We build and hire out pond-cleaning machines. We want a tracked underwater dredging robot on a tether, so that nobody has to enter settling ponds, channels or tanks.

1. Quantity: 60 a year, built to order.
2. Loosen settled sludge over a strip at least 0.55 m wide and leave no more than 30 mm on a hard floor.
3. Pump up to 160 m³/h and, at lower flow, up to 25 m of head. Stones over 25 mm must stay out; whatever gets in must pass through.
4. Work 5 m deep in muddy water. Electrics to IP68.
5. Drive at 3 to 15 m/min, on slopes up to 20 degrees, with 40 kg of mud and hose on the digging end.
6. Survive jams: 320 N m at the digging tool, 100 N m at the pump, 550 N m at each track.
7. Stay within 2.0 x 1.0 x 0.85 m in any working position. Mass 400 kg; it travels by trailer and goes in by crane.
8. Run from our 37 kW shore set: oil at 16 MPa in two circuits, 92 and 46 L/min, with a separate drain line, and 48 V at 5 A. Discharge into 4 inch lay-flat hose, 102 mm inside.
9. The driver stands ashore and must see ahead and behind in the dark.
10. Wearing parts and blockages must be reachable with hand tools.
11. Aim for 22,000 euros in parts and labour.

We are steel fabricators with our own machine shop. Our foundry pours iron and steel, but no high-chromium iron. Two fitters with a hoist assemble each machine.

The designer's answer:

The shore supply settles the power question first. 48 V at 5 A is 240 W, enough for valves, lamp and cameras only, at 24 x (4 x 0.86 + 1.1 + 1.1 + 0.5) = 147 W, so everything that moves runs on oil. The pump gets the 92 L/min circuit to itself. The other circuit feeds the digging tool with 32 L/min, each track with 5 and the lift with 4, which makes 46.

**Where the pump sits**

A pump on the chassis would keep weight off the nose. Its 4 inch suction hose would then have to flex with the lift in the half metre between digging tool and pivot, full of gravel. I put the pump on the lifting head, with its impeller 440 mm behind the auger's axis, and accept a heavy nose. Only the oil and discharge hoses have to flex.

The impeller is 210 mm across. At 1,950 rpm its tip runs at 21 m/s, and u²/g is 47 m, so 25 m needs a head coefficient of 0.53. I allow 85 N m. A 45 cm³ gear motor at 16 MPa gives 45 x 16 / 2π = 115 N m before losses, directly on the shaft.

The screen's honeycomb is about 24.6 mm across its closer flats. The casing stands 131 - 105 = 26 mm off the impeller, so a round stone that gets in also gets out. High-chromium iron would suit impeller and wear plate, but our foundry can't pour it. The impeller is cast 42CrMo4, hardened, and the plate is 450 HB wear steel. Two 0.5 mm shims come out to restore the 1 mm vane gap.

**Turning the auger inside one metre**

Left- and right-handed flights, 270 mm across, bring sludge to the middle. A motor in line with them would stand 262 mm outside the cheek: 418 + 400 + 262 = 1,080 mm, too wide. It is 104 mm thick, so it won't go inside the 70 mm bore of the auger tube either. It therefore lies across the right arm and drives a duplex chain, 15 to 19 teeth, in an oil-filled case 66 mm deep.

At the 15 MPa relief setting, 125 cm³ gives 298 N m; times 19/15, less about 18% loss, that is 310 N m at the auger. At 32 L/min it turns at about 200 rpm. The auger's bearings align themselves, because a welded screw between bolted cheeks is never quite straight.

**Tracks without gearboxes**

A 250 cm³ orbital motor is slow enough to carry the sprocket on its own shaft. That saves two reducers, which the price aim wants. Seventeen links of 45 mm make 765 mm a turn, so 20 rpm gives 15.3 m/min. At 450 N m and 122 mm pitch radius each track pulls 3.7 kN. With mud aboard, a 533 kg machine on 20 degrees needs 1.8 kN from both, or 0.9 each. A skid turn at a friction of 0.8 adds 0.8 x 5.2 x 0.79 / (4 x 0.64) = 1.3 kN each, so 2.2 of the 3.7 are used.

Inside each track's loop two 8 mm plates, 112 mm apart, hold the idler and three rollers on greased, sealed bearings. Screws push the idler forward. Posts keep the outer plate clamped when the cover comes off for tensioning.

**Lifting the head**

Two cylinders, 40 mm bore and 25 mm rod, raise the head by pulling: 766 mm² x 16 MPa = 12 kN each. On a 153 mm lever that is 3.7 kN m with the head at its neutral height. The lever shrinks to 140 mm with the head right down, where I count on 3.25. Half the machine plus 40 kg, hung at the auger's axis, would need under 1.5 kN m. The range is 10 degrees down and 25 up, with the stroke ends as stops. The arms are boxes with sides of 6 mm S355 plate, and 20 mm doublers where the motor's scoop cuts into them.

**Keeping the tail down and the valves dry**

A wholly dry compartment, 720 x 732 x 208 mm, would displace about 110 L and float the tail, just where I need weight. Only a front well of 404 x 366 mm and the room under the lid are dry, about 35 L. The rest floods through the floor.

The tail still needs ballast. With the head fully raised, 40 kg on it and thick slurry around, I estimate that the bare robot would nose over at about 17 degrees. Robot and mud are 499 kg, with their centre of gravity 0.34 m up. To stand at 23 degrees they need 499 x 0.34 x (tan 23 - tan 17) = 20.1 kg m more. Four steel bars of 270 x 100 x 40 mm, bolted in pairs to the flooded floor, make 34 kg with their bolts and lose a sixth of that in slurry. They lie 0.87 m behind the front of the tracks and 0.35 m up: 34 x 5/6 x (0.87 - 0.35 x tan 23) = 20.4 kg m. The slurry also carries part of the robot, which is a reserve.

At 5 m the lid carries 0.05 MPa over 606 mm. Left free, 6 mm of steel would sag by 2 to 6 mm, depending on how firmly the screws hold its edge, so the well's back wall stands 1 mm below it as a prop. The gasket closes from 4 to 3 mm onto steel spacers.

The valves stand on an aluminium manifold that closes an opening in the floor. Its hose ports all face down, so no oil hose enters the dry room. The oil hoses couple to a plate under the tail, and the electric cable plugs into the rear wall. The pump's stiff hoses turn at elbows near the lift's axis, so that only a long sweep flexes. A lamp and a camera look forward, and a camera on the lid looks back.

**Making it at sixty a year**

Nearly all the structure is laser-cut, bent and welded plate, which needs no patterns and suits our shop. Castings are kept for shapes that plate or bar would give badly: the pump's bodies and impeller, the track sprockets and the idlers. Motors, cylinders, valves, tracks, chain, bearings and seals are bought.

The fitters build the tracks onto the painted chassis, then the trim weights, which go in through the hand holes at the rear, then the valves and electronics. The head is finished on its own, pump included, and hoisted to the brackets, where two pins make its pivot; the cylinders follow. Hoses and lid come last. In service, a hatch under the suction duct opens a 110 x 240 mm hole to the screen's back, and a screw outside the chain case takes up chain wear with the case shut.

**Against the brief**

- Sludge: depth met by geometry, width to be tested. The flights span 620 mm, but the middle 60 mm has none and depends on the flow to the inlet. On a hard floor the hood's lip touches first and leaves the flights about 15 mm up. In soft sludge they reach 11 mm below the tracks.
- Flow and head: to be tested.
- Stones: met for round ones, 24.6 mm in and 26 mm through; a long thin stone can still slip in and stick. That stays open: does the buyer's 25 mm mean sieve size?
- Depth and IP68: to be tested in a tank.
- Speed: to be tested. 15.3 m/min at the top leaves only 2% for leakage in the motors, so the tracks' 8 L/min spools must open past 5, with the lift at rest. Smooth running at 3 m/min is unproven; motors that jerk at 4 rpm would need the reducers after all.
- Slope: to be tested. At the worst the bare robot would nose over at about 17 degrees; by the sum above, the trim weights bring that to 23. Until a test has shown it, the head must stay low on steep ground.
- Jams: to be tested. The track sprocket's key is a tight spot: 550 N m / 16 mm = 34 kN on 3 x 35 mm is 330 MPa, against a yield of 370 for the iron. The auger motor's sprocket is as tight: 320 x 15/19 N m / 12.5 mm = 20 kN on 3 x 24 mm is 281 MPa, against about 305 for untreated C45, so it must be ordered quenched and tempered.
- Size: met, about 1.76 x 0.89 x 0.74 m over the lift's travel, against 2.0 x 1.0 x 0.85.
- Mass: missed. My sum is about 493 kg, 34 of them trim weights, to be confirmed on the scales. Thinner plate would give up strength at the arms and the dry well. So I ask the buyer: can the trailer take 493 kg, and the crane 533 kg with mud aboard?
- Crane: to be tested. From eyes behind the centre of gravity the heavy nose would hang low, so the front eyes stand on the outer brackets, 8 mm ahead of the front of the tracks. Even without trim weights the robot stands up to 17 degrees with mud aboard, so its centre of gravity lies at least 0.34 x tan 17 = 0.10 m behind that front. At the tail the rear camera sits right above the tow lug, in a sling's way; two more lugs, 262 mm to each side, take the sling. If the front eyes bore all 533 kg, and a shock as great again, each would take 5.2 kN, and its neck of 45 x 10 mm would stay under 200 MPa. The hook must hang at least 1.4 m above the eyes, so that the front legs clear lamp and camera. First lifts, clean and with mud, have to set the legs' lengths for a level hang.
- Shore supply and hose: met for flow and fit, but without reserve. The pressure lost along the tether has to be worked out once the buyer gives its length. At full speed together the drives use all 46 L/min, the pump takes 92, and the tail's bead is 101.8 mm for the 102 mm hose.
- Sight: cameras and lights face both ways; the view in mud is to be tested.
- Access: met for blockages at the screen and for chain wear, by the hatch and the outside screw. Nobody may reach under the raised head until it is propped, and a prop isn't in the model yet, so one must be added. Met, but slowly, for the impeller, the wear plate and its shims: two fitters unscrew the pump from above and lift it off its deck in parts. By volume I put the motor at 8 kg, the pedestal at 12, the cover with shaft and impeller at 16, and the casing at 17 plus 5 for its plate. Pressed bearings and seals are work for the shop.
- Price: not costed; quotes and shop hours must be set against the 22,000 euros before release. Direct track motors, plate work and few castings serve it.

The heavy nose also loads the front of the tracks, to an estimated 61 kPa with mud aboard; without the trim weights it would be 75. For very soft beds, longer bolts in the same four holes take more bars. Nothing measures lift or tilt, so the driver relies on the cameras. Mud can blind those, and the robot's stability hangs on its tilt, so a tilt sensor must be added.

design.py (build123d, millimetres) builds the pieces and their assembly, and ends with product, the parts list, where each made piece names the folder of its shop programs. Its other words: bodies: what moves as one, the first standing still; joins: how the copies of a body hold; joints: a tree, each at 0 in the pose drawn; loops: pins that close a linkage; couples: gears, screws, belts and cables; rolls: how it runs on the floor; cables: drawn only; order: each copy with the way it comes from, and how far; show: about six seconds of the product at work; along: threaded on before the wire is fixed; digs: goes into the ground; yearly: how many are made in a year; spec: the ratings, loads, sizes and flows of such a product; drives: what moves each axis; tools: tool points with their payload. Part 1 of 5:

FILE: design.py
"""Tracked underwater dredging robot. It drives toward -x; its left side is -y."""
import math
from functools import cache

from build123d import *


SIDES = (-1, 1)  # left, right
PITCH = {3: 0.5, 4: 0.7, 5: 0.8, 6: 1, 8: 1.25, 10: 1.5, 12: 1.75, 16: 2}
CLEAR = {3: 3.4, 4: 4.5, 5: 5.5, 6: 6.6, 8: 9, 10: 11, 12: 13.5}
G34, G12, G14 = (26.441, 1.814), (20.955, 1.814), (13.157, 1.337)  # ISO 228 G3/4, G1/2 and G1/4: diameter, pitch
EDGE_BREAK = 0.5  # chamfer on the cut edges that a hand meets
LOW = (Align.CENTER, Align.CENTER, Align.MIN)
HIGH = (Align.CENTER, Align.CENTER, Align.MAX)


def polar(r, angle, centre=(0, 0)):
    return (centre[0] + r * math.cos(math.radians(angle)), centre[1] + r * math.sin(math.radians(angle)))


def bearing_to(a, b):
    return math.degrees(math.atan2(b[1] - a[1], b[0] - a[0]))


def both_sides(points):
    """A half outline, and its mirror image across x back to the start."""
    return [*points, *[(x, -y) for x, y in points[::-1] if y]]


def both_ends(points):
    """The upper half of a turned profile, after its mirror image below z = 0."""
    return [*[(r, -z) for r, z in points[::-1] if z], *points]


def across(x, y, z, way=-1):
    """A place whose z lies across the robot, toward -y or +y; its x stays x."""
    return Location((x, y, z), (-90 * way, 0, 0))


def radial(r, angle, z):
    """A place on a round piece whose z points away from the axis."""
    return Location((0, 0, z), (0, 0, angle)) * Location((r, 0, 0), (0, 90, 0))


# ---------------------------------------------------------------- tracks
TRACK_Y, TRACK_W = 322, 150
TRACK_PITCH, TRACK_LINKS, SPROCKET_TEETH = 45, 52, 17
BELT_R, BELT_T, LUG_H = 113, 13, 15
WHEEL_Z = BELT_R + BELT_T + LUG_H
WHEEL_X = (TRACK_LINKS - SPROCKET_TEETH) * TRACK_PITCH / 4
BAR_R, HORN_H, HORN_Y = 10, 16, (11.5, 22)  # drive bars and guide horns inside the belt
FRAME_T, FRAME_GAP, FRAME_Z = 8, 112, (52, 228)  # track frames
FRAME_IN, FRAME_OUT = TRACK_Y - FRAME_GAP / 2 - FRAME_T, TRACK_Y + FRAME_GAP / 2 + FRAME_T
FRAME_NOSE, FRAME_TAIL, OUTER_TAIL = -462, 462, 262
ROLLER_R, ROLLER_XS = 42, (-190, 0, 190)
ROLLER_Z = WHEEL_Z - BELT_R + ROLLER_R
SPACER_XS, SPACER_Z, SPACER_D, SPACER_WALL = (-230, 0, 230), 190, 25, 6
TUBE_W, TUBE_H, TUBE_WALL, TUBE_R = 40, 80, 4, 6  # cross members and rails
CROSS_XS, RAIL_Y, RAIL_X = (-130, 290), 200, (-150, 600)
RAIL_POST_H = 40  # posts lift the rails off the cross members, so that the hoses have room to sweep
FRAME_POSTS, FRAME_POST_TAP = [(-190, 205), (190, 205)], 22  # they keep the outer plate clamped while the cover is off
TENSION_X, TENSION_Y, TENSION_T, TENSION_L = -333, 78, 12, 80  # two screws push each idler forward; their heads point to the rear, clear of the belt
TENSION_SEAT = (11, 2)  # for their tips in the axle: diameter, depth
COVER_Y, COVER_T, COVER_L, COVER_FLAT, COVER_LIP, COVER_LIP_END, COVER_BEND = 418, 3, 950, 148, 20, 52, 48
COVER_CORNER = (COVER_L / 2 - 34, COVER_FLAT / 2)  # where a round end meets a bend
CHEVRON_XS, CHEVRON = (382, 328), [(0, 0), (-70, 47), (-21, 0), (-70, -47)]
BOSS_L = COVER_Y - COVER_T - FRAME_OUT
SAE_A_PILOT, SAE_A_CIRCLE = 82.55, 106.4  # SAE J744 A face of the orbital motors
TRACK_MOTOR_HOLES = [polar(SAE_A_CIRCLE / 2, a) for a in range(45, 360, 90)]
TRACK_MOTOR_PORTS = (110, 150)  # from its flange

# Turned pieces: (radius, z) outside and inside
HUB_SEAT, JOURNAL = 46.98 / 2, 35.01 / 2  # radii of the seats 47 N7 for a 6204, and 35 k5 for a 6207 or 3207
AXLE_COLLAR, IDLER_AXLE_L, AXLE_TAP = 28, 172, 22
WHEEL_SEAL_Z, WHEEL_SEAL = 42.5, (25, 47, 10)  # a cassette seal, whose lips run inside it; fresh grease purges it
HUB_BORE = both_ends([(15, 25), (20, AXLE_COLLAR), (HUB_SEAT, AXLE_COLLAR), (HUB_SEAT, 51.5), (24.1, 52.5), (27, 52.5), (27, 55)])
ROLLER = (both_ends([(24, 24), (ROLLER_R, 24), (ROLLER_R, 49.5), (40.5, 51), (30.5, 51), (30.5, 54), (29.5, 55)]), HUB_BORE)
IDLER = (both_ends([(BELT_R - BAR_R, 0), (102.6, 10), (92, 10), (90, 6), (87, 4), (39, 4), (35, 8), (34.2, 30), (31.5, 30), (31.5, 54), (30.5, 55)]), HUB_BORE)
ROLLER_AXLE, IDLER_AXLE = [both_ends([(12.5, AXLE_COLLAR), (10, AXLE_COLLAR), (10, h - 1), (9.2, h)]) for h in (FRAME_GAP / 2, IDLER_AXLE_L / 2)]
SLEEVE_L = 13.5  # it ends 0.5 short of the frame plate, which seats on the axle alone
SLEEVE = ([(11.7, 0), (12.5, 1.5), (12.5, 11.2), (26.5, 11.2), (26.5, SLEEVE_L - 0.5), (26, SLEEVE_L)], [(10.5, 0), (9.97, 0.6), (9.97, SLEEVE_L)])  # pressed on its axle; its disc makes a labyrinth with the hub's lip
NIPPLE_TAP, GREASE_OUTLET = 7, 4  # grease goes in at an axle's end, and comes out between the bearings
ROLLER_DRILLING, IDLER_DRILLING = (8.5, 60), (9, 69)  # diameter, depth
ROLLER_OUTLET_Z, IDLER_OUTLET_Z = 0, 21
FRAME_POST = [(9, 0), (10, 1), (10, FRAME_GAP - 1), (9, FRAME_GAP)]
COVER_BOSS = ([(13, 0), (14, 1), (14, BOSS_L - 1), (13, BOSS_L)], [(6, 0), (6, BOSS_L)])
SPROCKET = ([(29, -42), (30, -41), (30, -18), (33.2, -18), (33.5, -9), (37, -5), (83, -5), (86, -7), (88, -10), (110.6, -10), (111, 0), (110.6, 10), (88, 10), (86, 7), (83, 5), (36, 5), (32, 9), (31.5, 13)],
            [(17, -42), (16, -41), (16, 12), (17, 13)])
SPROCKET_KEYWAY = (10, 19.3)  # DIN 6885 on 32: width, floor from the axis

# ---------------------------------------------------------------- compartment
HULL_X, HULL_Y, HULL_Z, HULL_TOP = (-90, 630), 366, 300, 513
HULL_CUTS, HULL_T, HULL_R, SEAM_Y = (50, 80), 4, 10, (276, 246)  # front, rear
FLOOR_T, LID_T, RIM_T, RIM_TAP = 5, 6, 15, 10  # for 5 m of water
GASKET_T, LID_GAP, SEAL_W, SEAL_BAND, LID_SPACER_D = 4, 3, 38, 8, 16  # the gasket as cut, and as squeezed down to a steel spacer round each screw
FLOOR_Z = HULL_Z + FLOOR_T
WALL_H = HULL_TOP - RIM_T - FLOOR_Z
LID_Z = HULL_TOP + LID_GAP + LID_T
CROSS_Z = HULL_Z - 1.5 * TUBE_H - RAIL_POST_H
LID_CORNERS, LID_R = both_sides([(-62, 275), (15, 356), (545, 356), (620, 281)]), 50
LID_SCREWS = both_sides([(-42, 0), (-42, 150), (-15, 295), *[(55 + 145 * k, 336) for k in range(4)], (570, 303), (600, 175)])
POST_X, POST_L, POST_W, CAMERA_Z, CAMERA_D = 592, 52, 92, 612, 70
POST_SCREWS, POST_SEAT, POST_RECESS, POST_CHAMFER, CRADLE_DROP = [(600, -24), (600, 24)], 33, 15, 5, 8
POST_H = CAMERA_Z + 12 - LID_Z
LID_GLAND, CABLE_BOSS_H, TOW_DROP, TAIL_EYE_Y = (548, 0), 7, 40, 262
# Only a well at the front is dry. Round the bay's wall and under its roof the compartment floods
BAY_X, BAY_Y, BAY_ROOF_T, ROOF_LAP = 318, 183, 4, 8  # the well's inside; the roof laps under the rim
PROP_W, PROP_GAP, CABLE_NOTCH = 330, 1, (-100, 30)  # the notch: y, width
BAY_OPENING, HAND_HOLES = (490, 220, 330), (170, 398, 110, 150)  # in the floor: x, length, width; in the rear wall: y, z, width, height
AIR_HOLE, AIR_Z, AIR_YS = 20, 483, (245, 60)  # the bay's air leaves here: in the front wall, between the brackets, and in the rear wall
UNION_HOLE, PUMP_UNION_HOLE = 22.5, 30.5  # bulkhead unions and all that the compartment holds
FRONT_GLANDS, SOCKET_AT = [(-150, 400), (150, 400)], (0, 370)  # y, z; the tether plugs in on the rear wall's outside
TETHER_GLAND, VENT_AT = (-90, 420), (90, 440)  # in the bay's wall: the socket's moulded tail, the well's relief valve
TAIL_PLATE_T, TAIL_PLATE_H = 15, 120  # across the rails' ends; the tether's hoses couple to it
TRIM_BOLTS = both_sides([(460, 234), (570, 234)])  # in the bay's floor
TRIM_X, TRIM_SIZE, TRIM_LAYERS = 475, (270, 100, 40), 2  # the trim weights pass the hand holes; on very soft beds, longer bolts take more
REAR_UNIONS, PUMP_UNIONS = [(-95, 262), (92, 262), (150, 266)], [(-32, 232), (32, 232)]  # y, z: pressure, return, drain; the pump's own pair
CLAMP_PITCH, CLAMP_BASE_T, CLAMP_H, PUMP_HOSE_D = 45, 5, 44, 28  # a DIN 3015-3 clamp holds the pump's hoses on the rear cross member
MOUNT_L, MOUNT_W, MOUNT_T, MOUNT_HOLE = 120, 30, 12, 49
# The manifold closes an opening in the floor, and has all its ports underneath: no hose enters the dry well. Its length lies across the robot
MANIFOLD_X, MANIFOLD_L, MANIFOLD_W, MANIFOLD_H, MANIFOLD_LAND, MANIFOLD_TAP = 80, 280, 140, 90, 20, 16
MANIFOLD_SCREWS = [*[(x, s * 60) for x in (-99, -33, 33, 99) for s in SIDES], *[(s * 130, y) for y in (-32, 32) for s in SIDES]]
STATIONS = (-50, 50, 100, -100)  # auger, lift, left track, right track
VALVE_PORTS = {"P": (10.4, 0), "T": (-10.4, 0), "A": (0, -8.8), "B": (0, 8.7)}  # ISO 4401-03: T, A, P, B anticlockwise on the block
VALVE_PIN, VALVE_PIN_HOLE = (16.25, 11.5), (4, 6)  # its locating pin G, and the hole's diameter and depth
VALVE_SCREWS = [(15.5, -21.5), (16.25, 19), (-16.25, 19), (-15.5, -21.5)]
VALVE_PORT_D, SANDWICH_H, VALVE_H = 7.5, 40, 42
WORK_ROW, T_GALLERY, P_GALLERY, GALLERY_D = (32, 45), (32, 64), (-6, 26), 19  # y, z in the block
PORT_THREAD, PORT_CORE, LINK_D, T_LINK_X, EXTENSION_L = 17, 21, 9, -12.5, 30
THIN_GASKET = 2
MANIFOLD_Z = FLOOR_Z + THIN_GASKET
TRAY_X, TRAY_L, TRAY_T, TRAY_FOOT = 250, 350, 5, 163
TRAY_Z = FLOOR_Z + MOUNT_T + TRAY_T
BOARD_X, BOARD_L, BOARD_W, BOARD_T, STANDOFF_H = -66, 170, 100, 1.6, 10
BOARD_HOLES = [(x, y) for x in (-80, 0, 80) for y in (-45, 45)]
VALVE_TERMINALS, LAMP_TERMINALS = [-62, -42, -22, 22], [-60, -44]  # along the inner and the outer edge
SUPPLY_TERMINAL, AUX_TERMINAL, LINK_TERMINAL, LEAK_TERMINAL, TERMINAL_Y = 62, 44, 22, -22, 42
ENCODER_X, CONVERTER_X, UNIT_EARS, PROBE_AT = 48, 113, 46, (140, -52)

# ---------------------------------------------------------------- brackets, lamps, cylinders
PIVOT, BASE_PIN, ROD_PIN = (-405, 331), (-326, 489), (-754, 466)  # x, z
ARM_Y, BRACKET_GAP, BRACKET_T, PIN_D = 260, 80, 8, 20
BRACKET_W = BRACKET_GAP + 2 * BRACKET_T
BRACKET_WINDOW = [(-213, 439), (-278, 435), (-310, 401), (-260, 340), (-201, 345), (-242, 398)]
LIFTING_EYE, LIFTING_EYE_T = (-402, 505), 10  # ahead of the tracks' front, and so of the centre of gravity
SHELF_Z, SHELF_X, SHELF_L, SHELF_T = 473, -240, 70, 6
LAMP_PIVOT, LAMP_NOSE, YOKE_T, YOKE_HOLES = (-215, 596), 112, 3, [(-10, 24), (10, 24)]
RAM_CLOSED, RAM_STROKE, RAM_BARREL, RAM_PORTS = 355, 100, 326, (72, 112)
RAM_L = math.dist(BASE_PIN, ROD_PIN)
SHIM_T, SIDE_PLAY = 3, 0.5  # shim packs beside each eye and under each pin's washer are picked to suit the weldments
BUSH_SEAT, BUSH_L, ROD_BUSH_L, WIPER = 23, 25, 15, (26, 4)  # every eye has two bronze bushes with grease between them, and a wiper at each end
PIN_R = 19.95 / 2
PIN_GRIP, PIN_NECK = SHIM_T + 3.1, (20.05, 5)  # room for shims and washer; diameter and length of the neck that is driven into the outer plate

# ---------------------------------------------------------------- head; u runs back along the roof from the auger's axis, v up from it
AUGER, ROOF_SLOPE, HEAD_W, CHEEK_T = (-908, 211), 28, 800, 6
HOOD_W, HOOD_T = HEAD_W - 2 * CHEEK_T, 4
ROOF_U, ROOF_V, ROOF_L, CORNER_R, CORNER_TURN, CORNER_FLAT, BACK_R, LIP_ANGLE = -164, 151, 293, 30, 60, 8, 185, -78
BACK_TOP = 90 - CORNER_TURN
CORNER_CENTRE = (ROOF_U + ROOF_L, ROOF_V - CORNER_R)
BACK_CENTRE = polar(CORNER_FLAT, -CORNER_TURN, polar(CORNER_R - BACK_R, BACK_TOP, CORNER_CENTRE))
CHIN_R, FLANGE_T, FLANGE_W = 132, 12, 40
EDGE_BOLTS = [(u, ROOF_V - 27) for u in (-98, 2, 102)] + [polar(BACK_R - 25, a, BACK_CENTRE) for a in (21, 1, -33, -69)]
HOUSING_BOLTS = [polar(48, a) for a in range(16, 360, 90)]
INLET_ANGLES, INLET_W = (-15, 22), 420  # the suction opening, about the back's centre
SCREEN_ANGLES, SCREEN_W, SCREEN_T = (-20, 25), 516, 5
MESH, MESH_RISE, MESH_WEB, MESH_START, MESH_ROWS = 35, 24, 5, -9, (12, 11, 12, 11)  # pitch along and between the rows: no stone over 25 passes
SCREEN_SCREWS = [(a, z) for a in (-16, 8) for z in (-246, 246)]
ARM_T, ARM_GAP, STRIP_T, SCOOP_R, ARM_END_R, ARM_TOE = 6, 56, 3, 56, 26, -142
NOSE_RISE, NOSE_R, NOSE_TURN, NOSE_FLAT = 6, 500, 14, 45  # the nose sweeps up from the roof to the ear
ARM_W = ARM_GAP + 2 * ARM_T
ARM_RISES, ARM_KINK = (9, 21), 85  # the underside arches over the track, 12 clear with the head down and the idler drawn forward
DOUBLER_T, DOUBLER_R, DOUBLER_ANGLES = 20, 100, (170, 300)  # inside each arm plate, round the scoop
BASE_EYE_W, ROD_EYE_W = [gap - 2 * SHIM_T - SIDE_PLAY for gap in (BRACKET_GAP, ARM_GAP)]
PIVOT_BOSS = both_ends([(20, BASE_EYE_W / 2 - 1), (19, BASE_EYE_W / 2)])
PIVOT_NIPPLE, BARREL_NIPPLE, ROD_NIPPLE = [(radial(r, angle, 0), 10) for r, angle in ((20, 33), (19, 180), (19, -90))]  # the place of a grease nipple and the length of its drilling
AUGER_R, CORE_D, CORE_WALL, CORE_L = 135, 76.1, 3, 660
FLIGHT_T, FLIGHT_PITCH, FLIGHT_SPAN, FLIGHT_START, FLIGHT_Y, FLIGHTS = 5, 240, 140, 48, 30, 3
ROOT_GAP = 0.3  # degrees between the segments of a flight, for their butt weld
# The auger is welded in a fixture that holds both journals, and straightened. Its bearings align themselves; the left one floats 2 each way. Stubs, sleeves and housings
STUB_START = [(33.9, -40), (34.9, -39), (34.9, 0), (38, 0), (38, 7), (37, 8), (21.5, 8), (20, 9.5), (20, 11), (18.8, 11), (18, 11.8), (18, 35.5), (JOURNAL, 36.5)]  # two small steps ease the shoulder's notch
STUB_HOLLOW = (56, 32)
AUGER_SLEEVE = ([(19.9, 11), (20, 11.3), (20, 35), (19.2, 37)], [(19, 11), (17.97, 12), (17.97, 37)])  # the lip seals run on it
STUB_SEAT, STUB_KEY_Z, STUB_KEY, STUB_KEY_DEPTH = 17.48, 97, (45, 8, 10), 5  # two keys DIN 6885 A: length, height, width
STUB_CLIP_Z, SPROCKET_CLIP_Z = 54, 122.7  # a circlip holds the idle bearing. The drive stub has no groove where the chain bends it: spacer, sprocket and circlip hold its bearing
IDLE_GROOVE, DRIVE_GROOVE = [[(r, z), (16.5, z), (16.5, z + 1.6), (r, z + 1.6)] for r, z in ((JOURNAL, STUB_CLIP_Z), (STUB_SEAT, SPROCKET_CLIP_Z))]
IDLE_STUB = [*STUB_START, *IDLE_GROOVE, (JOURNAL, 59), (16.7, 60)]
DRIVE_STUB = [*STUB_START, (JOURNAL, 56), (STUB_SEAT, 57), *DRIVE_GROOVE, (STUB_SEAT, 127), (16.7, 128)]
STUB_SPACER, STUB_HOLE = ([(21, 0), (21.5, 0.5), (21.5, 18), (21, 18.5)], [(18, 0), (17.55, 0.5), (17.55, 18), (18, 18.5)]), 48  # and the hole for it in the cheek
HOUSING_FLANGE, HOUSING_BEARING_Z, HOUSING_FLOAT, HOUSING_SEAL_ZS = 16, 10, 2, (43, 31)
HOUSING = ([(58, 0), (59, 1), (59, HOUSING_FLANGE - 1), (58, HOUSING_FLANGE), (41, HOUSING_FLANGE), (41, 51), (39, 53)],
           [(36.5, 0), (36, 0.5), (36, 5.35), (37.5, 5.35), (37.5, 8), (36, 8), (36, 29), (31.7, 29), (31, 30.5), (31, 50), (20.5, 50), (20.5, 53)])
HOUSING_GROOVE = (39, 2.5, 1.5)  # for the O-ring against the cheek: radius, width, depth
HOUSING_NIPPLE = (radial(41, 196, 40.5), 12)  # grease goes in between the seals and drives the grit out of the nose's gap
CHAIN_PITCH, CHAIN_LINKS, CHAIN_TEETH, CHAIN_C, CHAIN_SLOPE, CHAIN_Y = 19.05, 42, (19, 15), 237.5, 48, 437.5  # 12B-2 in an oil bath
CHAIN_ROWS, CHAIN_PLATE = [s * 19.46 / 2 for s in SIDES], 16.1
CHAIN_RS = [CHAIN_PITCH / 2 / math.sin(math.pi / n) for n in CHAIN_TEETH]
CHAIN_LEAN = math.degrees(math.asin((CHAIN_RS[0] - CHAIN_RS[1]) / CHAIN_C))
CHAIN_RUN = CHAIN_C * math.cos(math.radians(CHAIN_LEAN)) / CHAIN_PITCH
CHAIN_PHASES = (90 - CHAIN_LEAN, 90 - CHAIN_LEAN - (math.ceil(CHAIN_RUN) - CHAIN_RUN) * 360 / CHAIN_TEETH[1])
AUGER_MOTOR = polar(CHAIN_C, CHAIN_SLOPE, AUGER)
AUGER_MOTOR_HOLES = [(CHAIN_C, s * SAE_A_CIRCLE / 2) for s in SIDES]
MOTOR_GROOVE, SEALED_HOLE = (44, 2.5, 1.5), 12.5  # the motor is fixed, on an O-ring: radius, width, depth. Bonded seals close its bolts' holes
SEALED_BOLTS, BONDED_T = EDGE_BOLTS[1:3] + HOUSING_BOLTS, 1.5  # the drive cheek's bolts whose heads lie in the chain's oil; they too sit on bonded seals
AUGER_MOTOR_PORTS, AUGER_MOTOR_DRAIN = [(12, -240), (-80, -240)], (-25, -208)  # angle from the chain's line, z from its flange
CASE_CORNERS = both_sides([(350, 78), (-35, 113), (-100, 45)])  # x runs along the chain
CASE_T, CASE_R, CASE_WALL_H, CASE_RIM_T, CASE_RIM_W, CASE_EAR = 3, 6, 56, 4, 10, 16
CASE_DEPTH = CASE_T + CASE_WALL_H + CASE_RIM_T
CASE_GASKET_T, CASE_GAP = 4, 3  # the posts locate the gasket, and let it be squeezed to this gap
CASE_POSTS = [(5, 89), (5, -89), (-83, 0), (330, 60), (330, -60), (200, 74), (200, -74)]
CASE_PLUGS = [(-70, 37), (-55, -62)]  # oil level, drain
CASE_POST_L = CASE_DEPTH + CASE_GAP - CASE_T
CASE_POST, CASE_POST_TAP = [(9, 0), (10, 1), (10, CASE_POST_L - 1), (9, CASE_POST_L)], 18
# A screw through the case's upper wall presses a shoe on the chain's slack run. Its 40 of travel take up 2% of stretch, with the case shut
JACK_ALONG, JACK_L, JACK_NUT_H = 135, 80, 10
JACK_BAR, JACK_BAR_X = (170, 46, 10), 5  # its thread is in a bar that stiffens the wall from post to post: in reverse the shoe bears the chain's pull
SHOE_L, SHOE_W, SHOE_H, SHOE_R, SHOE_POCKET = 60, 49, 24, 60, (12.2, 14)
SHOE_PIN_X, SHOE_PIN_Z = 6.7, -7  # a spring pin lies in a groove of the screw and keeps the shoe on it
SHOE_PIN_D, SHOE_PIN_L, SHOE_PIN_WALL, SHOE_PIN_CHAMFER, SHOE_PIN_SLOT = 4, 20, 0.5, 0.75, 0.48  # ISO 13337
JACK_GROOVE, JACK_RELIEF = (9, 5), (9.4, 4)  # for the pin, and for the thread under the head: diameter, width
JACK_TIP, JACK_HEAD = -SHOE_POCKET[1], JACK_L - SHOE_POCKET[1]  # from the shoe's back
CHAIN_SCREW = [(5, JACK_TIP), (6, JACK_TIP + 1), *[p for (d, w), z in ((JACK_GROOVE, SHOE_PIN_Z), (JACK_RELIEF, JACK_HEAD - JACK_RELIEF[1] / 2))
                                                   for p in ((6, z - w / 2), (d / 2, z - w / 2), (d / 2, z + w / 2), (6, z + w / 2))]]
CASE_LEAN = bearing_to(CASE_CORNERS[1], CASE_CORNERS[0])
JACK_AT, JACK_Z = polar(JACK_ALONG, CASE_LEAN, CASE_CORNERS[1]), HEAD_W / 2 + CASE_GAP + CASE_DEPTH - CHAIN_Y
SHOE_REACH = math.hypot(*JACK_AT) * math.sin(math.radians(bearing_to((0, 0), JACK_AT) + CHAIN_LEAN)) - CHAIN_RS[0] - CHAIN_PLATE / 2 - 0.1

# ---------------------------------------------------------------- pump
PUMP_AT, PUMP_LEAN, MOTOR_TURN = (-469, 239), 20, 35
DECK_Z, DECK_T, DUCT_T, DUCT_R, DUCT_SIDE_T, DUCT_TAIL, DUCT_FLOOR, EYE_D = -74, 6, 6, 15, 6, 78, 100, 110  # the duct bears a blinded screen at 5 m, 1.4 bar
HATCH_X, HATCH_OPENING, HATCH_LAND, HATCH_T = -650, (110, 240), 26, 5  # in the duct's floor, to clear the duct and the screen's back
HATCH_SCREWS = [(s * (HATCH_OPENING[0] + HATCH_LAND) / 2, k * HATCH_OPENING[1] / 3) for s in SIDES for k in SIDES]
DUCT_W = 2 * (ARM_Y - ARM_W / 2 - DUCT_SIDE_T)
DRUM_R, DRUM_ROOM, DRUM_TOP, CASING_BORE = 131, 131, 70, 216  # the room stands 26 off the impeller at the tongue, more than the screen lets in
LINER_SEAT, LINER_SHIMS, LINER_SHIM_T = (260, 6), 2, 0.5  # the wear plate is screwed to this seat; a shim less closes the vanes' gap again
LINER_SCREWS, LINER_TAP, LINER_SINK, LINER_RING_Z = [polar(118, 22.5 + a) for a in range(0, 360, 45)], 9, 13.44, -59
LEAD_IN = 1  # chamfer at 30 degrees, where an O-ring enters a bore
SNAIL_CENTRE, SNAIL_R, SNAIL_ROOM, CAST_WALL, DRAFT = (34, -30), 106, 51, 7, 1.5
SNAIL_SWEEP = 225  # back from the outlet; between there and the tongue the wall is the drum's, so the passage only widens with the flow
OUTLET_X, OUTLET_Y, OUTLET_BORE = -135, SNAIL_CENTRE[1] - SNAIL_R, 98
OUTLET_FLANGE, OUTLET_BOLTS, OUTLET_TAP = (160, 126, 14), [(y, z) for y in (-66, 66) for z in (-38, 38)], 13.5  # the inner two are blind
FEET, FOOT_TOP, FOOT_R, FOOT_HOLE = [(-150, 60), (116, 134), (167, -156)], 12, 17, 12
CASING_BOLTS, CASING_TAP = [polar(119, a) for a in range(0, 360, 45)], 12
ELBOW_R, ELBOW_FOOT, ELBOW_HEAD, TAIL_SEAT, CLAMP_W, CLAMP_T, SPOT_FACE = 85, 12, 20, (126, 10), 140, 8, 18
ELBOW_TOP = (-ELBOW_FOOT - ELBOW_R, 0, ELBOW_R + ELBOW_HEAD)
CLAMP_BOLTS = [(x, y) for x in (-54, 54) for y in (-54, 54)]
HOSE_TAIL = ([(62.2, -10), (62.9, -9), (62.9, -7), (60.6, -7), (60.6, -3), (62.9, -3), (62.9, 0), (49, 0), (49, 50), (50.9, 53), (50.9, 55), (47.5, 62)],
             [(49, -10), (44, -1), (44, 60), (45.5, 62)])  # for 4 inch lay-flat hose, 102 inside, and two 20 mm clamps
WEAR_PLATE = ([(127.7, -74), (128.5, -73.2), (128.5, -69), (107.95, -69), (107.95, LINER_RING_Z - 2), (105.6, LINER_RING_Z - 2), (105.6, LINER_RING_Z + 2), (107.95, LINER_RING_Z + 2), (107.95, -52.5), (107, -51)],
              [(55, -74), (55, -59), (63, -51)])
IMPELLER_R, VANE_Z, SHROUD_Z, VANES, IMPELLER_HUB = 105, -50, (7, 17), 3, (-12, 28)
IMPELLER_BORE = [(14.8, -12), (14, -11.2), (14, 27.2), (14.8, 28)]
CASING_COVER = ([(107, 58), (107.95, 59.5), (107.95, 62), (105.6, 62), (105.6, 66), (107.95, 66), (107.95, 70), (129, 70), (129, 82), (81.97, 82), (81.97, 86), (81, 87),
                 (73, 87), (72, 85), (51, 85), (47, 89), (45, 133)],
                [(28.8, 58), (28, 59.5), (28, 68), (20, 68), (20, 80), (26, 80), (26, 88.5), (26.8, 90), (32, 90), (32, 98), (36, 98), (36, 125), (37.5, 125), (37.5, 127.65), (36, 127.65), (36, 132), (36.7, 133)])
SEAL_CHAMBER = [(17, 71), (32, 71), (38, 67), (76, 67), (79, 70), (79, 75), (76, 78), (36, 78), (30, 77), (17, 77)]  # cored: 0.2 L of oil between the face seal and the lip seal
CHAMBER_PLUGS, CHAMBER_DRILLING, CHAMBER_TAP = [radial(129, a, 76) for a in (157.5, -22.5)], 54, 10  # filler on the high side, drain on the low
PEDESTAL_TOP, PEDESTAL_HEAD, HEAD_SQUARE, PEDESTAL_FOOT = 299, 262, 130, (82, 95)
PEDESTAL_OUTSIDE = [*[(129, z) for z in PEDESTAL_FOOT], (90, PEDESTAL_FOOT[1]), (90, 101), (89, 102), (89, 156), (85, 164), (72, 174), (69, 180), (69, PEDESTAL_TOP)]
PEDESTAL_ROOM = [(84.8, 82), (82, 84.8), (82, 90), (80, 90), (82, 98), (82, 153), (62, 174), (62, 192), (36, 202), (36, 224), (61, 234), (61, 254), (47, 266), (47, 289), (50, 289), (50, 296.2), (52.8, 299)]  # an O-ring lies in each end's chamfer
PUMP_MOTOR_CIRCLE, PUMP_MOTOR_PORT_Z, DRAIN_R, DRAIN_Z = 125, 172, 57, 128  # ISO 3019-2, pilot 100
PEDESTAL_TURN = MOTOR_TURN - 45
PUMP_SHAFT = [(6.5, -41), (8, -39.5), (8, -15), (6.5, -15), (6.5, -11), (13.2, -11), (13.98, -10.2), (13.98, 28), (16.3, 28), (JOURNAL, 31), (JOURNAL, 96.4), (16.5, 96.4), (16.5, 98), (JOURNAL, 98),
              (JOURNAL, 125), (21.5, 125), (21.5, 204), (JOURNAL, 204), (JOURNAL, 221), (16.5, 221), (16.5, 222.6), (JOURNAL, 222.6), (JOURNAL, 225.3), (16.8, 226), (12.48, 226), (12.48, 255), (11.6, 256)]
SHAFT_KEYS = [(8, 13.98, 32), (241.5, 12.48, 25)]  # z, the shaft's radius there, length: DIN 6885 A 8 x 7
KEY_W, KEY_H, KEY_DEPTH, HUB_DEPTH = 8, 7, 4, 3.3  # every key bears on its flanks: h9 in a hub's keyway of JS9
COUPLING = ([(21.5, 226), (22.5, 227), (22.5, 289), (21.5, 290)], [(13.2, 226), (12.5, 226.7), (12.5, 289.3), (13.2, 290)])
COUPLING_GRUB = Location((22.5, 0, SHAFT_KEYS[1][0]), (0, 90, 0))
# Each of the pump's hoses drops to a bulkhead elbow near the lift's axis, so that only a long, gentle sweep flexes. Two casing screws hold each elbow's stay
STAY_ANGLES, STAY_T, STAY_BACK, STAY_Z, STAY_HOLE = (-67.5, 112.5), 5, 92, 176, (133, 17)
STAY_FOOT, STAY_HEAD = (122, 112), (158, 42)  # reach from the pump's axis, width
STAY_SCREWS = [polar(math.hypot(*CASING_BOLTS[0]), s * 22.5) for s in SIDES]

HEAD = across(AUGER[0], 0, AUGER[1]) * Rot(0, 0, -ROOF_SLOPE)
DRIVE = across(AUGER[0], 0, AUGER[1]) * Rot(0, 0, CHAIN_SLOPE)
PUMP = Location((PUMP_AT[0], 0, PUMP_AT[1]), (0, PUMP_LEAN, 0))
PUMP_SIDE = PUMP * Rot(90, 0, 0)
ELBOW = PUMP * Pos(OUTLET_X - THIN_GASKET, OUTLET_Y, 0)
PUMP_MOTOR = PUMP * Location((0, 0, PEDESTAL_TOP), (0, 0, MOTOR_TURN))
HATCH = Pos(HATCH_X, 0, DUCT_FLOOR - DUCT_T)
MANIFOLD = Location((MANIFOLD_X, 0, MANIFOLD_Z), (0, 0, -90))
TRAY = Location((TRAY_X, 0, TRAY_Z), (0, 0, -90))
SIDE_VIEW = across(0, 0, 0)


def carried(point, source, target):
    """A point of one side view, in the coordinates of another."""
    p = (target.inverse() * source * Pos(*point)).position
    return (p.X, p.Y)


# ================================================================ shared features
def turned(outside, inside=None):
    with BuildPart() as part:
        with BuildSketch(Plane.XZ):
            with BuildLine():
                Polyline(*outside, *(inside or [(0, z) for r, z in (outside[0], outside[-1]) if r])[::-1], close=True)
            make_face()
        revolve(axis=Axis.Z)
    return part.part


def outline(points, radius=0):
    with BuildSketch() as shape:
        with BuildLine():
            Polyline(*points, close=True)
        make_face()
        if radius:
            fillet(shape.vertices(), radius)
    return shape.sketch


def holes(points, d):
    """Round holes for a sketch."""
    with BuildSketch() as shape:
        with Locations(*points):
            Circle(d / 2)
    return shape.sketch


def bent(start, heading, steps, t):
    """The section of a bent strip, to the right of its path. A step is a length, or the path's (radius, angle), positive to the left."""
    with BuildSketch() as shape:
        with BuildLine():
            p = start
            Line(p, polar(t, heading - 90, p))
            for step in steps:
                if isinstance(step, tuple):
                    radius, turn = step
                    way = math.copysign(1, turn)
                    centre, first = polar(radius, heading + 90 * way, p), heading - 90 * way
                    for r in (radius, radius + way * t):
                        ThreePointArc(*[polar(r, first + turn * k / 2, centre) for k in range(3)])
                    p, heading = polar(radius, first + turn, centre), heading + turn
                else:
                    q = polar(step, heading, p)
                    Line(p, q)
                    Line(polar(t, heading - 90, p), polar(t, heading - 90, q))
                    p = q
            Line(p, polar(t, heading - 90, p))
        make_face()
    return shape.sketch


def bent_along(points, radius, t):
    """The section of a strip that follows these points on their right, with this radius at each corner."""
    headings = [bearing_to(a, b) for a, b in zip(points, points[1:])]
    turns = [b - a for a, b in zip(headings, headings[1:])]
    setbacks = [0, *[radius * math.tan(math.radians(abs(turn) / 2)) for turn in turns], 0]
    lengths = [math.dist(a, b) - setbacks[k] - setbacks[k + 1] for k, (a, b) in enumerate(zip(points, points[1:]))]
    return bent(points[0], headings[0], [*[step for length, turn in zip(lengths, turns) for step in (length, (radius, turn))], lengths[-1]], t)


def flange(a, b, t, r, angle, length, ends):
    """A flange bent up on the right of the edge a-b of a sheet that lies on z = 0; its free edge is rounded off over `ends` at a and b."""
    span = math.dist(a, b)
    with BuildPart() as part:
        with BuildSketch(Plane.XZ):
            with Locations((span / 2, t / 2)):
                Rectangle(span, t)
        revolve(axis=Axis((0, 0, t + r), (-1, 0, 0)), revolution_arc=angle)
        with BuildSketch(Plane(Pos(0, 0, t + r) * Rot(-angle, 0, 0) * Pos(0, 0, -t - r))):
            with BuildLine():
                Line((span, 0), (0, 0))
                TangentArc((ends, -length), (0, 0), tangent=(-1, 0))
                Line((ends, -length), (span - ends, -length))
                TangentArc((span - ends, -length), (span, 0), tangent=(1, 0))
            make_face()
        extrude(amount=t, dir=(0, math.sin(math.radians(angle)), math.cos(math.radians(angle))))
    return part.part.moved(Location((*a, 0), (0, 0, bearing_to(a, b))))


def plate_edges(plate, sides=(0, -1)):
    """The edges round a plate's underside (0) and its top (-1)."""
    return ShapeList(edge for side in sides for edge in plate.faces().sort_by(Axis.Z)[side].outer_wire().edges())


def hexagon(af, z0, z1):
    with BuildPart() as part:
        with BuildSketch(Plane.XY.offset(z0)):
            RegularPolygon(af / 2, 6, major_radius=False)
        extrude(amount=z1 - z0)
    return part.part


def key_shape(z, r, length, height, width=KEY_W):
    """A round-ended key, or its way, that stands on radius r toward +x."""
    with BuildPart() as part:
        with BuildSketch(Plane.YZ.offset(r)):
            with Locations((0, z)):
                SlotOverall(length, width, rotation=90)
        extrude(amount=height)
    return part.part


def hub_keyway(width, floor):
    with BuildPart() as part:
        Box(floor, width, 700, align=(Align.MIN, Align.CENTER, Align.CENTER))
    return part.part


def grease_way(place, length):
    """The M6 hole of a grease nipple, and its drilling."""
    return turned([(2.5, -length), (2.5, -NIPPLE_TAP), (3, -NIPPLE_TAP), (3, 1)]).moved(place)


def drilling(d, depth, mouth=None):
    """A hole down from z = 0 that ends in the point of a 140 degree drill; mouth: the diameter and depth of its thread."""
    top = [(d / 2, -mouth[1]), (mouth[0] / 2, -mouth[1]), (mouth[0] / 2, 0)] if mouth else [(d / 2, 0)]
    return turned([(0, -depth - d / 2 * math.tan(math.radians(20))), (d / 2, -depth), *top])


def face_groove(r, width, depth):
    """For an O-ring, up from z = 0."""
    return turned([(r + width / 2, 0), (r + width / 2, depth)], [(r - width / 2, 0), (r - width / 2, depth)])


def eye_bore(width):
    """The seats of two bushes and two wipers."""
    floor = width / 2 - WIPER[1] - 0.2
    return both_ends([(BUSH_SEAT / 2, floor), (WIPER[0] / 2, floor), (WIPER[0] / 2, width / 2)])


# ================================================================ undercarriage
def frame_plate(tail):
    """What the inner and outer plates of a track frame share; x and y are the robot's x and z."""
    low, high = FRAME_Z
    with BuildSketch() as shape:
        add(outline([(FRAME_NOSE, WHEEL_Z - 40), (-370, low), (tail - 40, low), (tail, low + 45), (tail, high - 30), (tail - 30, high), (-370, high), (FRAME_NOSE, WHEEL_Z + 40)], 15))
        with Locations((-WHEEL_X + 10, WHEEL_Z)):
            SlotCenterToCenter(40, 20.4, mode=Mode.SUBTRACT)  # the idler's axle slides here
        add(holes([(x, ROLLER_Z) for x in ROLLER_XS], CLEAR[10]), mode=Mode.SUBTRACT)
        add(holes([(x, SPACER_Z) for x in SPACER_XS], CLEAR[12]), mode=Mode.SUBTRACT)
        add(holes([(-275, WHEEL_Z)], 76), mode=Mode.SUBTRACT)  # mud falls out here
    return shape.sketch


def make_inner_plate():
    with BuildPart() as plate:
        with BuildSketch():
            add(frame_plate(FRAME_TAIL))
            with Locations((WHEEL_X, WHEEL_Z)):
                Circle(SAE_A_PILOT / 2 + 0.2, mode=Mode.SUBTRACT)
                add(holes(TRACK_MOTOR_HOLES, CLEAR[12]), mode=Mode.SUBTRACT)
            add(holes([(x, CROSS_Z) for x in CROSS_XS], 20), mode=Mode.SUBTRACT)  # the cross members flood and drain
            with Locations((110, WHEEL_Z)):
                SlotOverall(170, 90, mode=Mode.SUBTRACT)
        extrude(amount=FRAME_T / 2, both=True)
    return plate.part


def make_outer_plate():
    with BuildPart() as plate:
        with BuildSketch():
            add(frame_plate(OUTER_TAIL))
            with Locations((-112, WHEEL_Z), (112, WHEEL_Z)):
                SlotOverall(190, 110, mode=Mode.SUBTRACT)
            add(holes(FRAME_POSTS, CLEAR[10]), mode=Mode.SUBTRACT)
        extrude(amount=FRAME_T / 2, both=True)
    return plate.part


def box_tube(length, high=TUBE_H):
    with BuildPart() as tube:
        with BuildSketch():
            RectangleRounded(TUBE_W, high, TUBE_R)
            RectangleRounded(TUBE_W - 2 * TUBE_WALL, high - 2 * TUBE_WALL, TUBE_R - TUBE_WALL, mode=Mode.SUBTRACT)
        extrude(amount=length / 2, both=True)
    return tube.part


def make_cross_member():
    return box_tube(2 * FRAME_IN)


def make_rail():
    return box_tube(RAIL_X[1] - RAIL_X[0])


def make_rail_post():
    return box_tube(RAIL_POST_H, TUBE_W)


def make_tail_plate():
    """x and y are the robot's y and z."""
    with BuildPart() as plate:
        with BuildSketch():
            with Locations((0, HULL_Z)):
                Rectangle(2 * RAIL_Y + TUBE_W, TAIL_PLATE_H, align=(Align.CENTER, Align.MAX))
            add([holes(REAR_UNIONS, UNION_HOLE), holes(PUMP_UNIONS, PUMP_UNION_HOLE)], mode=Mode.SUBTRACT)
            add(holes([(s * RAIL_Y, HULL_Z - z) for s in SIDES for z in (AIR_HOLE + 5, TUBE_H - AIR_HOLE + 5)], AIR_HOLE), mode=Mode.SUBTRACT)  # the rails flood and drain
        extrude(amount=TAIL_PLATE_T)
        chamfer(plate_edges(plate).sort_by(Axis.Y)[:-2], EDGE_BREAK)  # the top is welded to the floor
        chamfer([edge for edge in plate.edges().filter_by(GeomType.CIRCLE).group_by(Axis.Z)[-1] if math.isclose(edge.radius, AIR_HOLE / 2)], EDGE_BREAK)  # the open holes
    return plate.part


def make_frame_spacer():
    with BuildPart() as spacer:
        Cylinder(SPACER_D / 2, FRAME_GAP)
        Hole(SPACER_D / 2 - SPACER_WALL)
    return spacer.part


def make_frame_post():
    with BuildPart() as post:
        add(turned(FRAME_POST))
        with Locations((0, 0, FRAME_GAP)):
            Hole(5, FRAME_POST_TAP)
    return post.part


def make_tension_lug():
    foot = TENSION_Y - FRAME_GAP / 2 - FRAME_T
    with BuildPart() as lug:
        with BuildSketch():
            add(outline([(-22, -foot), (22, -foot), (22, 0), (10, 12), (-10, 12), (-22, 0)]))
            Circle(5, mode=Mode.SUBTRACT)
        extrude(amount=TENSION_T)
    return lug.part


def make_roller():
    return turned(*ROLLER)


def make_idler():
    return turned(*IDLER)


def make_roller_axle():
    inboard = Location((0, 0, -FRAME_GAP / 2), (180, 0, 0))
    with BuildPart() as axle:
        add(turned(ROLLER_AXLE))
        with Locations(Pos(0, 0, FRAME_GAP / 2), inboard):
            Cylinder(5, AXLE_TAP, align=HIGH, mode=Mode.SUBTRACT)
        with Locations(inboard):
            add(drilling(*ROLLER_DRILLING), mode=Mode.SUBTRACT)
        with Locations(across(0, 0, ROLLER_OUTLET_Z)):
            Hole(GREASE_OUTLET / 2)
    return axle.part


def make_idler_axle():
    with BuildPart() as axle:
        add(turned(IDLER_AXLE))
        with Locations(*[radial(10, 0, s * TENSION_Y) for s in SIDES]):
            Hole(TENSION_SEAT[0] / 2, TENSION_SEAT[1])
        with Locations((0, 0, IDLER_AXLE_L / 2)):
            add(drilling(*IDLER_DRILLING, (10, NIPPLE_TAP)), mode=Mode.SUBTRACT)
        with Locations(across(0, 0, IDLER_OUTLET_Z)):
            Hole(GREASE_OUTLET / 2)
    return axle.part


def make_seal_sleeve():
    return turned(*SLEEVE)


def sprocket_pockets():
    """The seats of the belt's drive bars, drafted both ways from the middle."""
    with BuildPart() as pockets:
        with PolarLocations(BELT_R + 1.5, SPROCKET_TEETH, 90):
            add(turned([(BAR_R + 1.9, -11), (BAR_R + 1.5, 0), (BAR_R + 1.9, 11)]))
    return pockets.part


def make_track_sprocket():
    with BuildPart() as wheel:
        add(turned(*SPROCKET))
        add(sprocket_pockets(), mode=Mode.SUBTRACT)
        add(hub_keyway(*SPROCKET_KEYWAY), mode=Mode.SUBTRACT)
    return wheel.part


def cover_web():
    x, y = COVER_CORNER
    with BuildSketch() as chevron:
        add(outline(CHEVRON))
        tips = chevron.vertices().sort_by_distance(CHEVRON[2])[1:]
        fillet(tips, 0.3)
        fillet(chevron.vertices().sort_by_distance(CHEVRON[2])[0], 2 * EDGE_BREAK)  # the tongue between its wings
    with BuildPart() as web:
        with BuildSketch():
            with BuildLine():
                for s in SIDES:
                    Line((-x, s * y), (x, s * y))
                    ThreePointArc((s * x, -y), (s * COVER_L / 2, 0), (s * x, y))
            make_face()
            for tip in CHEVRON_XS:
                with PolarLocations(tip, 2):
                    add(chevron.sketch, mode=Mode.SUBTRACT)
        extrude(amount=COVER_T)
    return web.part


def cover_lips():
    x, y = COVER_CORNER
    return [flange((s * x, s * y), (-s * x, s * y), COVER_T, COVER_T, COVER_BEND, COVER_LIP, COVER_LIP_END) for s in SIDES]


def make_track_cover():
    def cut_edges(faces):
        return [edge for edge in faces.edges() if not math.isclose(edge.length, 2 * COVER_CORNER[0])]  # all but the bends

    with BuildPart() as cover:
        add(cover_web())
        chamfer(cut_edges(cover.faces().filter_by(Plane.XY)), EDGE_BREAK)
        add(cover_lips())
        chamfer(cut_edges(cover.faces().sort_by(SortBy.AREA)[-6:-2]), EDGE_BREAK)  # both sides of each lip
    return cover.part


def make_cover_boss():
    return turned(*COVER_BOSS)


# ================================================================ compartment
def hull_outline():
    (x0, x1), (front, rear) = HULL_X, HULL_CUTS
    return outline(both_sides([(x0, HULL_Y - front), (x0 + front, HULL_Y), (x1 - rear, HULL_Y), (x1, HULL_Y - rear)]), HULL_R)


def lid_opening():
    return offset(outline(LID_CORNERS, LID_R), -SEAL_W)

def manifold_joint():
    """The opening under the manifold, and the holes of its screws."""
    with BuildSketch() as shape:
        RectangleRounded(MANIFOLD_L - 2 * MANIFOLD_LAND, MANIFOLD_W - 2 * MANIFOLD_LAND, 10)
        add(holes(MANIFOLD_SCREWS, CLEAR[8]))
    return shape.sketch


def make_hull_floor():
    with BuildPart() as floor:
        with BuildSketch():
            add(hull_outline())
            with Locations((BAY_OPENING[0], 0)):
                RectangleRounded(*BAY_OPENING[1:], 30, mode=Mode.SUBTRACT)
            with Locations(Pos(0, 0, -MANIFOLD_Z) * MANIFOLD):
                add(manifold_joint(), mode=Mode.SUBTRACT)
            add(holes(TRIM_BOLTS, CLEAR[12]), mode=Mode.SUBTRACT)
        extrude(amount=FLOOR_T)
        chamfer(plate_edges(floor, [0]), EDGE_BREAK)
    return floor.part


def make_hull_side():
    (x0, x1), (front, rear) = HULL_X, HULL_CUTS
    corners = [(x0, SEAM_Y[0]), (x0, HULL_Y - front), (x0 + front, HULL_Y), (x1 - rear, HULL_Y), (x1, HULL_Y - rear), (x1, SEAM_Y[1])]
    with BuildPart() as side:
        extrude(bent_along(corners, HULL_R, HULL_T), WALL_H / 2, both=True)
    return side.part


def end_wall(half, openings):
    """x and y are the robot's y and z."""
    with BuildPart() as wall:
        with BuildSketch():
            with Locations((0, FLOOR_Z + WALL_H / 2)):
                Rectangle(2 * half, WALL_H)
            for points, d in openings:
                add(holes(points, d), mode=Mode.SUBTRACT)
        extrude(amount=HULL_T)
    return wall.part


def make_hull_front():
    return end_wall(SEAM_Y[0], [([(s * AIR_YS[0], AIR_Z) for s in SIDES], AIR_HOLE), (FRONT_GLANDS, 12.3)])


def make_hull_rear():
    y, z, *size = HAND_HOLES
    with BuildPart() as wall:
        add(end_wall(SEAM_Y[1], [([(s * AIR_YS[1], AIR_Z) for s in SIDES], AIR_HOLE), ([SOCKET_AT], UNION_HOLE)]))
        with BuildSketch():
            with Locations((-y, z), (y, z)):
                RectangleRounded(*size, 20)  # to hose the silt out
        extrude(amount=HULL_T, mode=Mode.SUBTRACT)
        chamfer(wall.edges(Select.LAST).filter_by(Plane.XY), EDGE_BREAK)
    return wall.part


def make_bay_wall():
    """The back of the dry well."""
    rise = RIM_T + LID_GAP - PROP_GAP
    with BuildPart() as wall:
        add(end_wall(BAY_Y + HULL_T, [([TETHER_GLAND], 16.3), ([VENT_AT], UNION_HOLE)]))
        with BuildSketch():
            with Locations((0, FLOOR_Z + WALL_H + rise / 2)):
                Rectangle(PROP_W, rise)
                with Locations((CABLE_NOTCH[0], 0)):
                    Rectangle(CABLE_NOTCH[1], rise, mode=Mode.SUBTRACT)
        extrude(amount=HULL_T)
    return wall.part


def make_bay_side():
    with BuildPart() as wall:
        Box(BAY_X - HULL_X[0] - HULL_T, WALL_H, HULL_T, align=(Align.MAX, Align.MIN, Align.CENTER))
    return wall.part


def make_bay_roof():
    """It closes the rim's opening round the well."""
    edge = offset(lid_opening(), ROOF_LAP)
    with BuildPart() as plate:
        with BuildSketch():
            add(edge)
            with Locations((BAY_X + HULL_T, 0)):
                Rectangle(HULL_X[1], 2 * (BAY_Y + HULL_T), align=(Align.MAX, Align.CENTER), mode=Mode.SUBTRACT)
        extrude(amount=BAY_ROOF_T)
    return plate.part


def make_hull_rim():
    opening = lid_opening()
    with BuildPart() as rim:
        with BuildSketch():
            add(hull_outline())
            add(opening, mode=Mode.SUBTRACT)
        extrude(amount=RIM_T)
        chamfer(plate_edges(rim, [-1]), EDGE_BREAK)
        with Locations(*[(x, y, RIM_T) for x, y in LID_SCREWS + POST_SCREWS]):
            Hole(4, RIM_TAP)  # blind, so that no water creeps down the threads
    return rim.part


def make_lid():
    with BuildPart() as lid:
        extrude(outline(LID_CORNERS, LID_R), LID_T)
        chamfer(plate_edges(lid), EDGE_BREAK)
        with Locations(*LID_SCREWS, *POST_SCREWS):
            Hole(CLEAR[8] / 2)
        with Locations(LID_GLAND):
            Hole(6)
    return lid.part


def make_lid_gasket():
    """Two narrow bands, which the screws can squeeze, tied by a pad round each spacer."""
    edge, opening, places = outline(LID_CORNERS, LID_R), lid_opening(), LID_SCREWS + POST_SCREWS
    outer, inner = offset(edge, -SEAL_BAND), offset(edge, SEAL_BAND - SEAL_W)
    with BuildSketch() as slots:
        add(outer)
        add(inner, mode=Mode.SUBTRACT)
        add(holes(places, SEAL_W - 2), mode=Mode.SUBTRACT)
    with BuildPart() as gasket:
        with BuildSketch():
            add(edge)
            add([opening, slots.sketch, holes(places, LID_SPACER_D + 1)], mode=Mode.SUBTRACT)
        extrude(amount=GASKET_T)
    return gasket.part


def make_tow_lug():  # the middle one takes the tether's strain rope, the outer two take the sling
    with BuildPart() as lug:
        with BuildSketch():
            add(outline([(0, -TOW_DROP), (30, -26), (30, 26), (0, TOW_DROP)]))
            with Locations((30, 0)):
                Circle(26)
                Circle(12, mode=Mode.SUBTRACT)
        extrude(amount=BRACKET_T / 2, both=True)
    return lug.part


def make_trim_weight():
    """Sawn from flat bar."""
    length, width, t = TRIM_SIZE
    with BuildPart() as weight:
        with BuildSketch():
            Rectangle(length, width)
            add(holes([(x - TRIM_X, 0) for x, _ in TRIM_BOLTS[:2]], CLEAR[12]), mode=Mode.SUBTRACT)
        extrude(amount=t)
    return weight.part


def make_bracket():
    """x and y are the robot's x and z."""
    low, top, wall = PIVOT[1] - HULL_Z, 36, HULL_X[0]
    with BuildPart() as bracket:
        with BuildSketch():
            with BuildLine():
                Polyline((-160, 524), (wall, HULL_TOP + 2), (wall, HULL_Z), (PIVOT[0], HULL_Z))
                ThreePointArc((PIVOT[0], HULL_Z), polar(low, 180, PIVOT), polar(low, 100, PIVOT))
                ThreePointArc(polar(low, 100, PIVOT), (-360, 408), polar(top, 200, BASE_PIN))
                ThreePointArc(polar(top, 200, BASE_PIN), polar(top, 90, BASE_PIN), polar(top, -8, BASE_PIN))
                Polyline(polar(top, -8, BASE_PIN), (-281, SHELF_Z), (-198, SHELF_Z), (-194, 494))
                RadiusArc((-194, 494), (-160, 524), 34)
            make_face()
            add(outline(BRACKET_WINDOW, 4), mode=Mode.SUBTRACT)
            add(holes([PIVOT, BASE_PIN], PIN_D), mode=Mode.SUBTRACT)
        extrude(amount=BRACKET_T / 2, both=True)
    return bracket.part


def make_front_eye():
    """It takes the sling, on the outside of an outer bracket; x and y are the robot's x and z."""
    with BuildPart() as eye:
        with BuildSketch():
            add(outline([(-356, 402), (-300, 425), (-290, 462), (-346, 466), polar(22, 33, LIFTING_EYE), polar(22, 217, LIFTING_EYE)]))
            with Locations(LIFTING_EYE):
                Circle(26)
                Circle(12, mode=Mode.SUBTRACT)
        extrude(amount=LIFTING_EYE_T / 2, both=True)
    return eye.part


def pin_profile(width):
    """A headed pin through plates of this width, with the groove for its circlip."""
    z, r, (tight, neck) = -width - PIN_GRIP, PIN_R, PIN_NECK
    return [(9, z - 5), (r, z - 4), (r, z - 1.3), (9.5, z - 1.3), (9.5, z), (r, z), (r, -neck - 0.5), (tight / 2, -neck), (tight / 2, 0), (15, 0), (15, 6), (12, 9)]


def make_bracket_pin():
    return turned(pin_profile(BRACKET_W))


def make_lamp_shelf():
    with BuildPart() as shelf:
        Box(SHELF_L, BRACKET_W, SHELF_T, align=LOW)
        with Locations(*both_sides(YOKE_HOLES)):
            Hole(3)
    return shelf.part


def make_right_lamp_arm():
    eye, t = (LAMP_PIVOT[0] - SHELF_X, LAMP_PIVOT[1] - SHELF_Z - SHELF_T), YOKE_T
    with BuildPart() as arm:
        section = bent((12, t), 0, [BRACKET_W / 2 - 12 - 2 * t, (t, 90), 140], t)
        extrude(Plane.YZ * section, 60, both=True)
        with BuildSketch(Plane.XZ):
            add(outline([(-20, 0), (20, 0), (20, 20), polar(12, -10, eye), polar(12, 165, eye), (-11, 26), (-20, 14)]))
            add(holes([eye], 24))
            add(holes([eye], CLEAR[6]), mode=Mode.SUBTRACT)
            add(outline([(0, 26), (10, 26), (22, 102), (18, 102)], 1.8), mode=Mode.SUBTRACT)
        extrude(amount=BRACKET_W, both=True, mode=Mode.INTERSECT)
        with Locations(*YOKE_HOLES):
            Hole(CLEAR[6] / 2, 2 * t)
    return arm.part


def make_left_lamp_arm():
    with BuildPart() as arm:
        mirror(make_right_lamp_arm(), Plane.XZ)
    return arm.part


def make_camera_post():
    axis = CAMERA_Z - LID_Z
    with BuildPart() as post:
        Box(POST_L, POST_W, POST_H, align=LOW)
        chamfer(post.edges().filter_by(Axis.X).group_by(Axis.Z)[-1], POST_CHAMFER)
        with BuildSketch(Plane.YZ):
            with Locations((0, axis - CRADLE_DROP + 20)):
                SlotCenterToCenter(40, CAMERA_D + 1, rotation=90)  # the cradle
        extrude(amount=POST_L, both=True, mode=Mode.SUBTRACT)
        with Locations(across(0, 0, axis)):
            Hole(CLEAR[6] / 2)
        with Locations(*[(x - POST_X, y, POST_SEAT) for x, y in POST_SCREWS]):
            Hole(CLEAR[8] / 2)
            Cylinder(POST_RECESS / 2, POST_H, align=LOW, mode=Mode.SUBTRACT)
    return post.part


def make_mount_bar():
    with BuildPart() as bar:
        Box(MOUNT_W, MOUNT_L, MOUNT_T, align=LOW)
        with Locations((0, -MOUNT_HOLE), (0, MOUNT_HOLE)):
            Hole(4)
    return bar.part


def manifold_drillings():
    """Face, the two coordinates in it, diameter, depth, and thread (diameter, pitch, depth) or None. P and T join their galleries; A and B go out along plugged links, and down."""
    (row, work), half, port, plug = WORK_ROW, MANIFOLD_W / 2, (*G12, PORT_THREAD), (10, 1, 10)
    floors = {"A": work - 2, "B": work - 2, "T": T_GALLERY[1] - 2, "P": P_GALLERY[1] + 2}
    rows = [("-Z", x, y, 6.8, MANIFOLD_TAP + 2, (8, PITCH[8], MANIFOLD_TAP)) for x, y in MANIFOLD_SCREWS]
    rows += [("-Z", 0, y, GALLERY_D, z, port) for y, z in (P_GALLERY, T_GALLERY)]
    for x in STATIONS:
        rows += [("+Z", x + u, v, VALVE_PORT_D, MANIFOLD_H - floors[name], None) for name, (u, v) in VALVE_PORTS.items()]
        rows += [("+Z", x + u, v, 4.2, 13, (5, PITCH[5], 10)) for u, v in VALVE_SCREWS]
        rows += [("+Z", x + VALVE_PIN[0], VALVE_PIN[1], *VALVE_PIN_HOLE, None), ("+Y", x + T_LINK_X, T_GALLERY[1], LINK_D, half, plug)]
        for s, face in zip(SIDES, ("-Y", "+Y")):
            rows += [(face, x, work, LINK_D, half - 6, plug), ("-Z", x, s * row, GALLERY_D, PORT_CORE, port), ("-Z", x, s * row, LINK_D, work, None)]
    return rows


def manifold_mouth(face, a, b):
    way = 1 if face[0] == "+" else -1
    return {"Z": Location((a, b, MANIFOLD_H * (way > 0)), (90 - 90 * way, 0, 0)), "Y": across(a, way * MANIFOLD_W / 2, b, way), "X": Location((way * MANIFOLD_L / 2, a, b), (0, 90 * way, 0))}[face[1]]


def make_manifold():
    with BuildPart() as block:
        Box(MANIFOLD_L, MANIFOLD_W, MANIFOLD_H, align=LOW)
        with Locations(*[manifold_mouth("+X", *at) for at in (P_GALLERY, T_GALLERY)]):
            Hole(GALLERY_D / 2)
        with Locations(*[manifold_mouth(face, *at) for face in ("-X", "+X") for at in (P_GALLERY, T_GALLERY)]):
            Hole(G12[0] / 2, PORT_THREAD)
        add([drilling(d, depth, screw and screw[::2]).moved(manifold_mouth(face, a, b) * Rot(0, 0, 30)) for face, a, b, d, depth, screw in manifold_drillings()], mode=Mode.SUBTRACT)
    return block.part


def make_manifold_gasket():
    with BuildPart() as gasket:
        with BuildSketch():
            RectangleRounded(MANIFOLD_L, MANIFOLD_W, 3)
            add(manifold_joint(), mode=Mode.SUBTRACT)
        extrude(amount=THIN_GASKET)
    return gasket.part


TRAY_TAPS = {3: [(BOARD_X + x, y) for x, y in BOARD_HOLES], 4: [*[(x, s * UNIT_EARS) for x in (ENCODER_X, CONVERTER_X) for s in SIDES], PROBE_AT]}
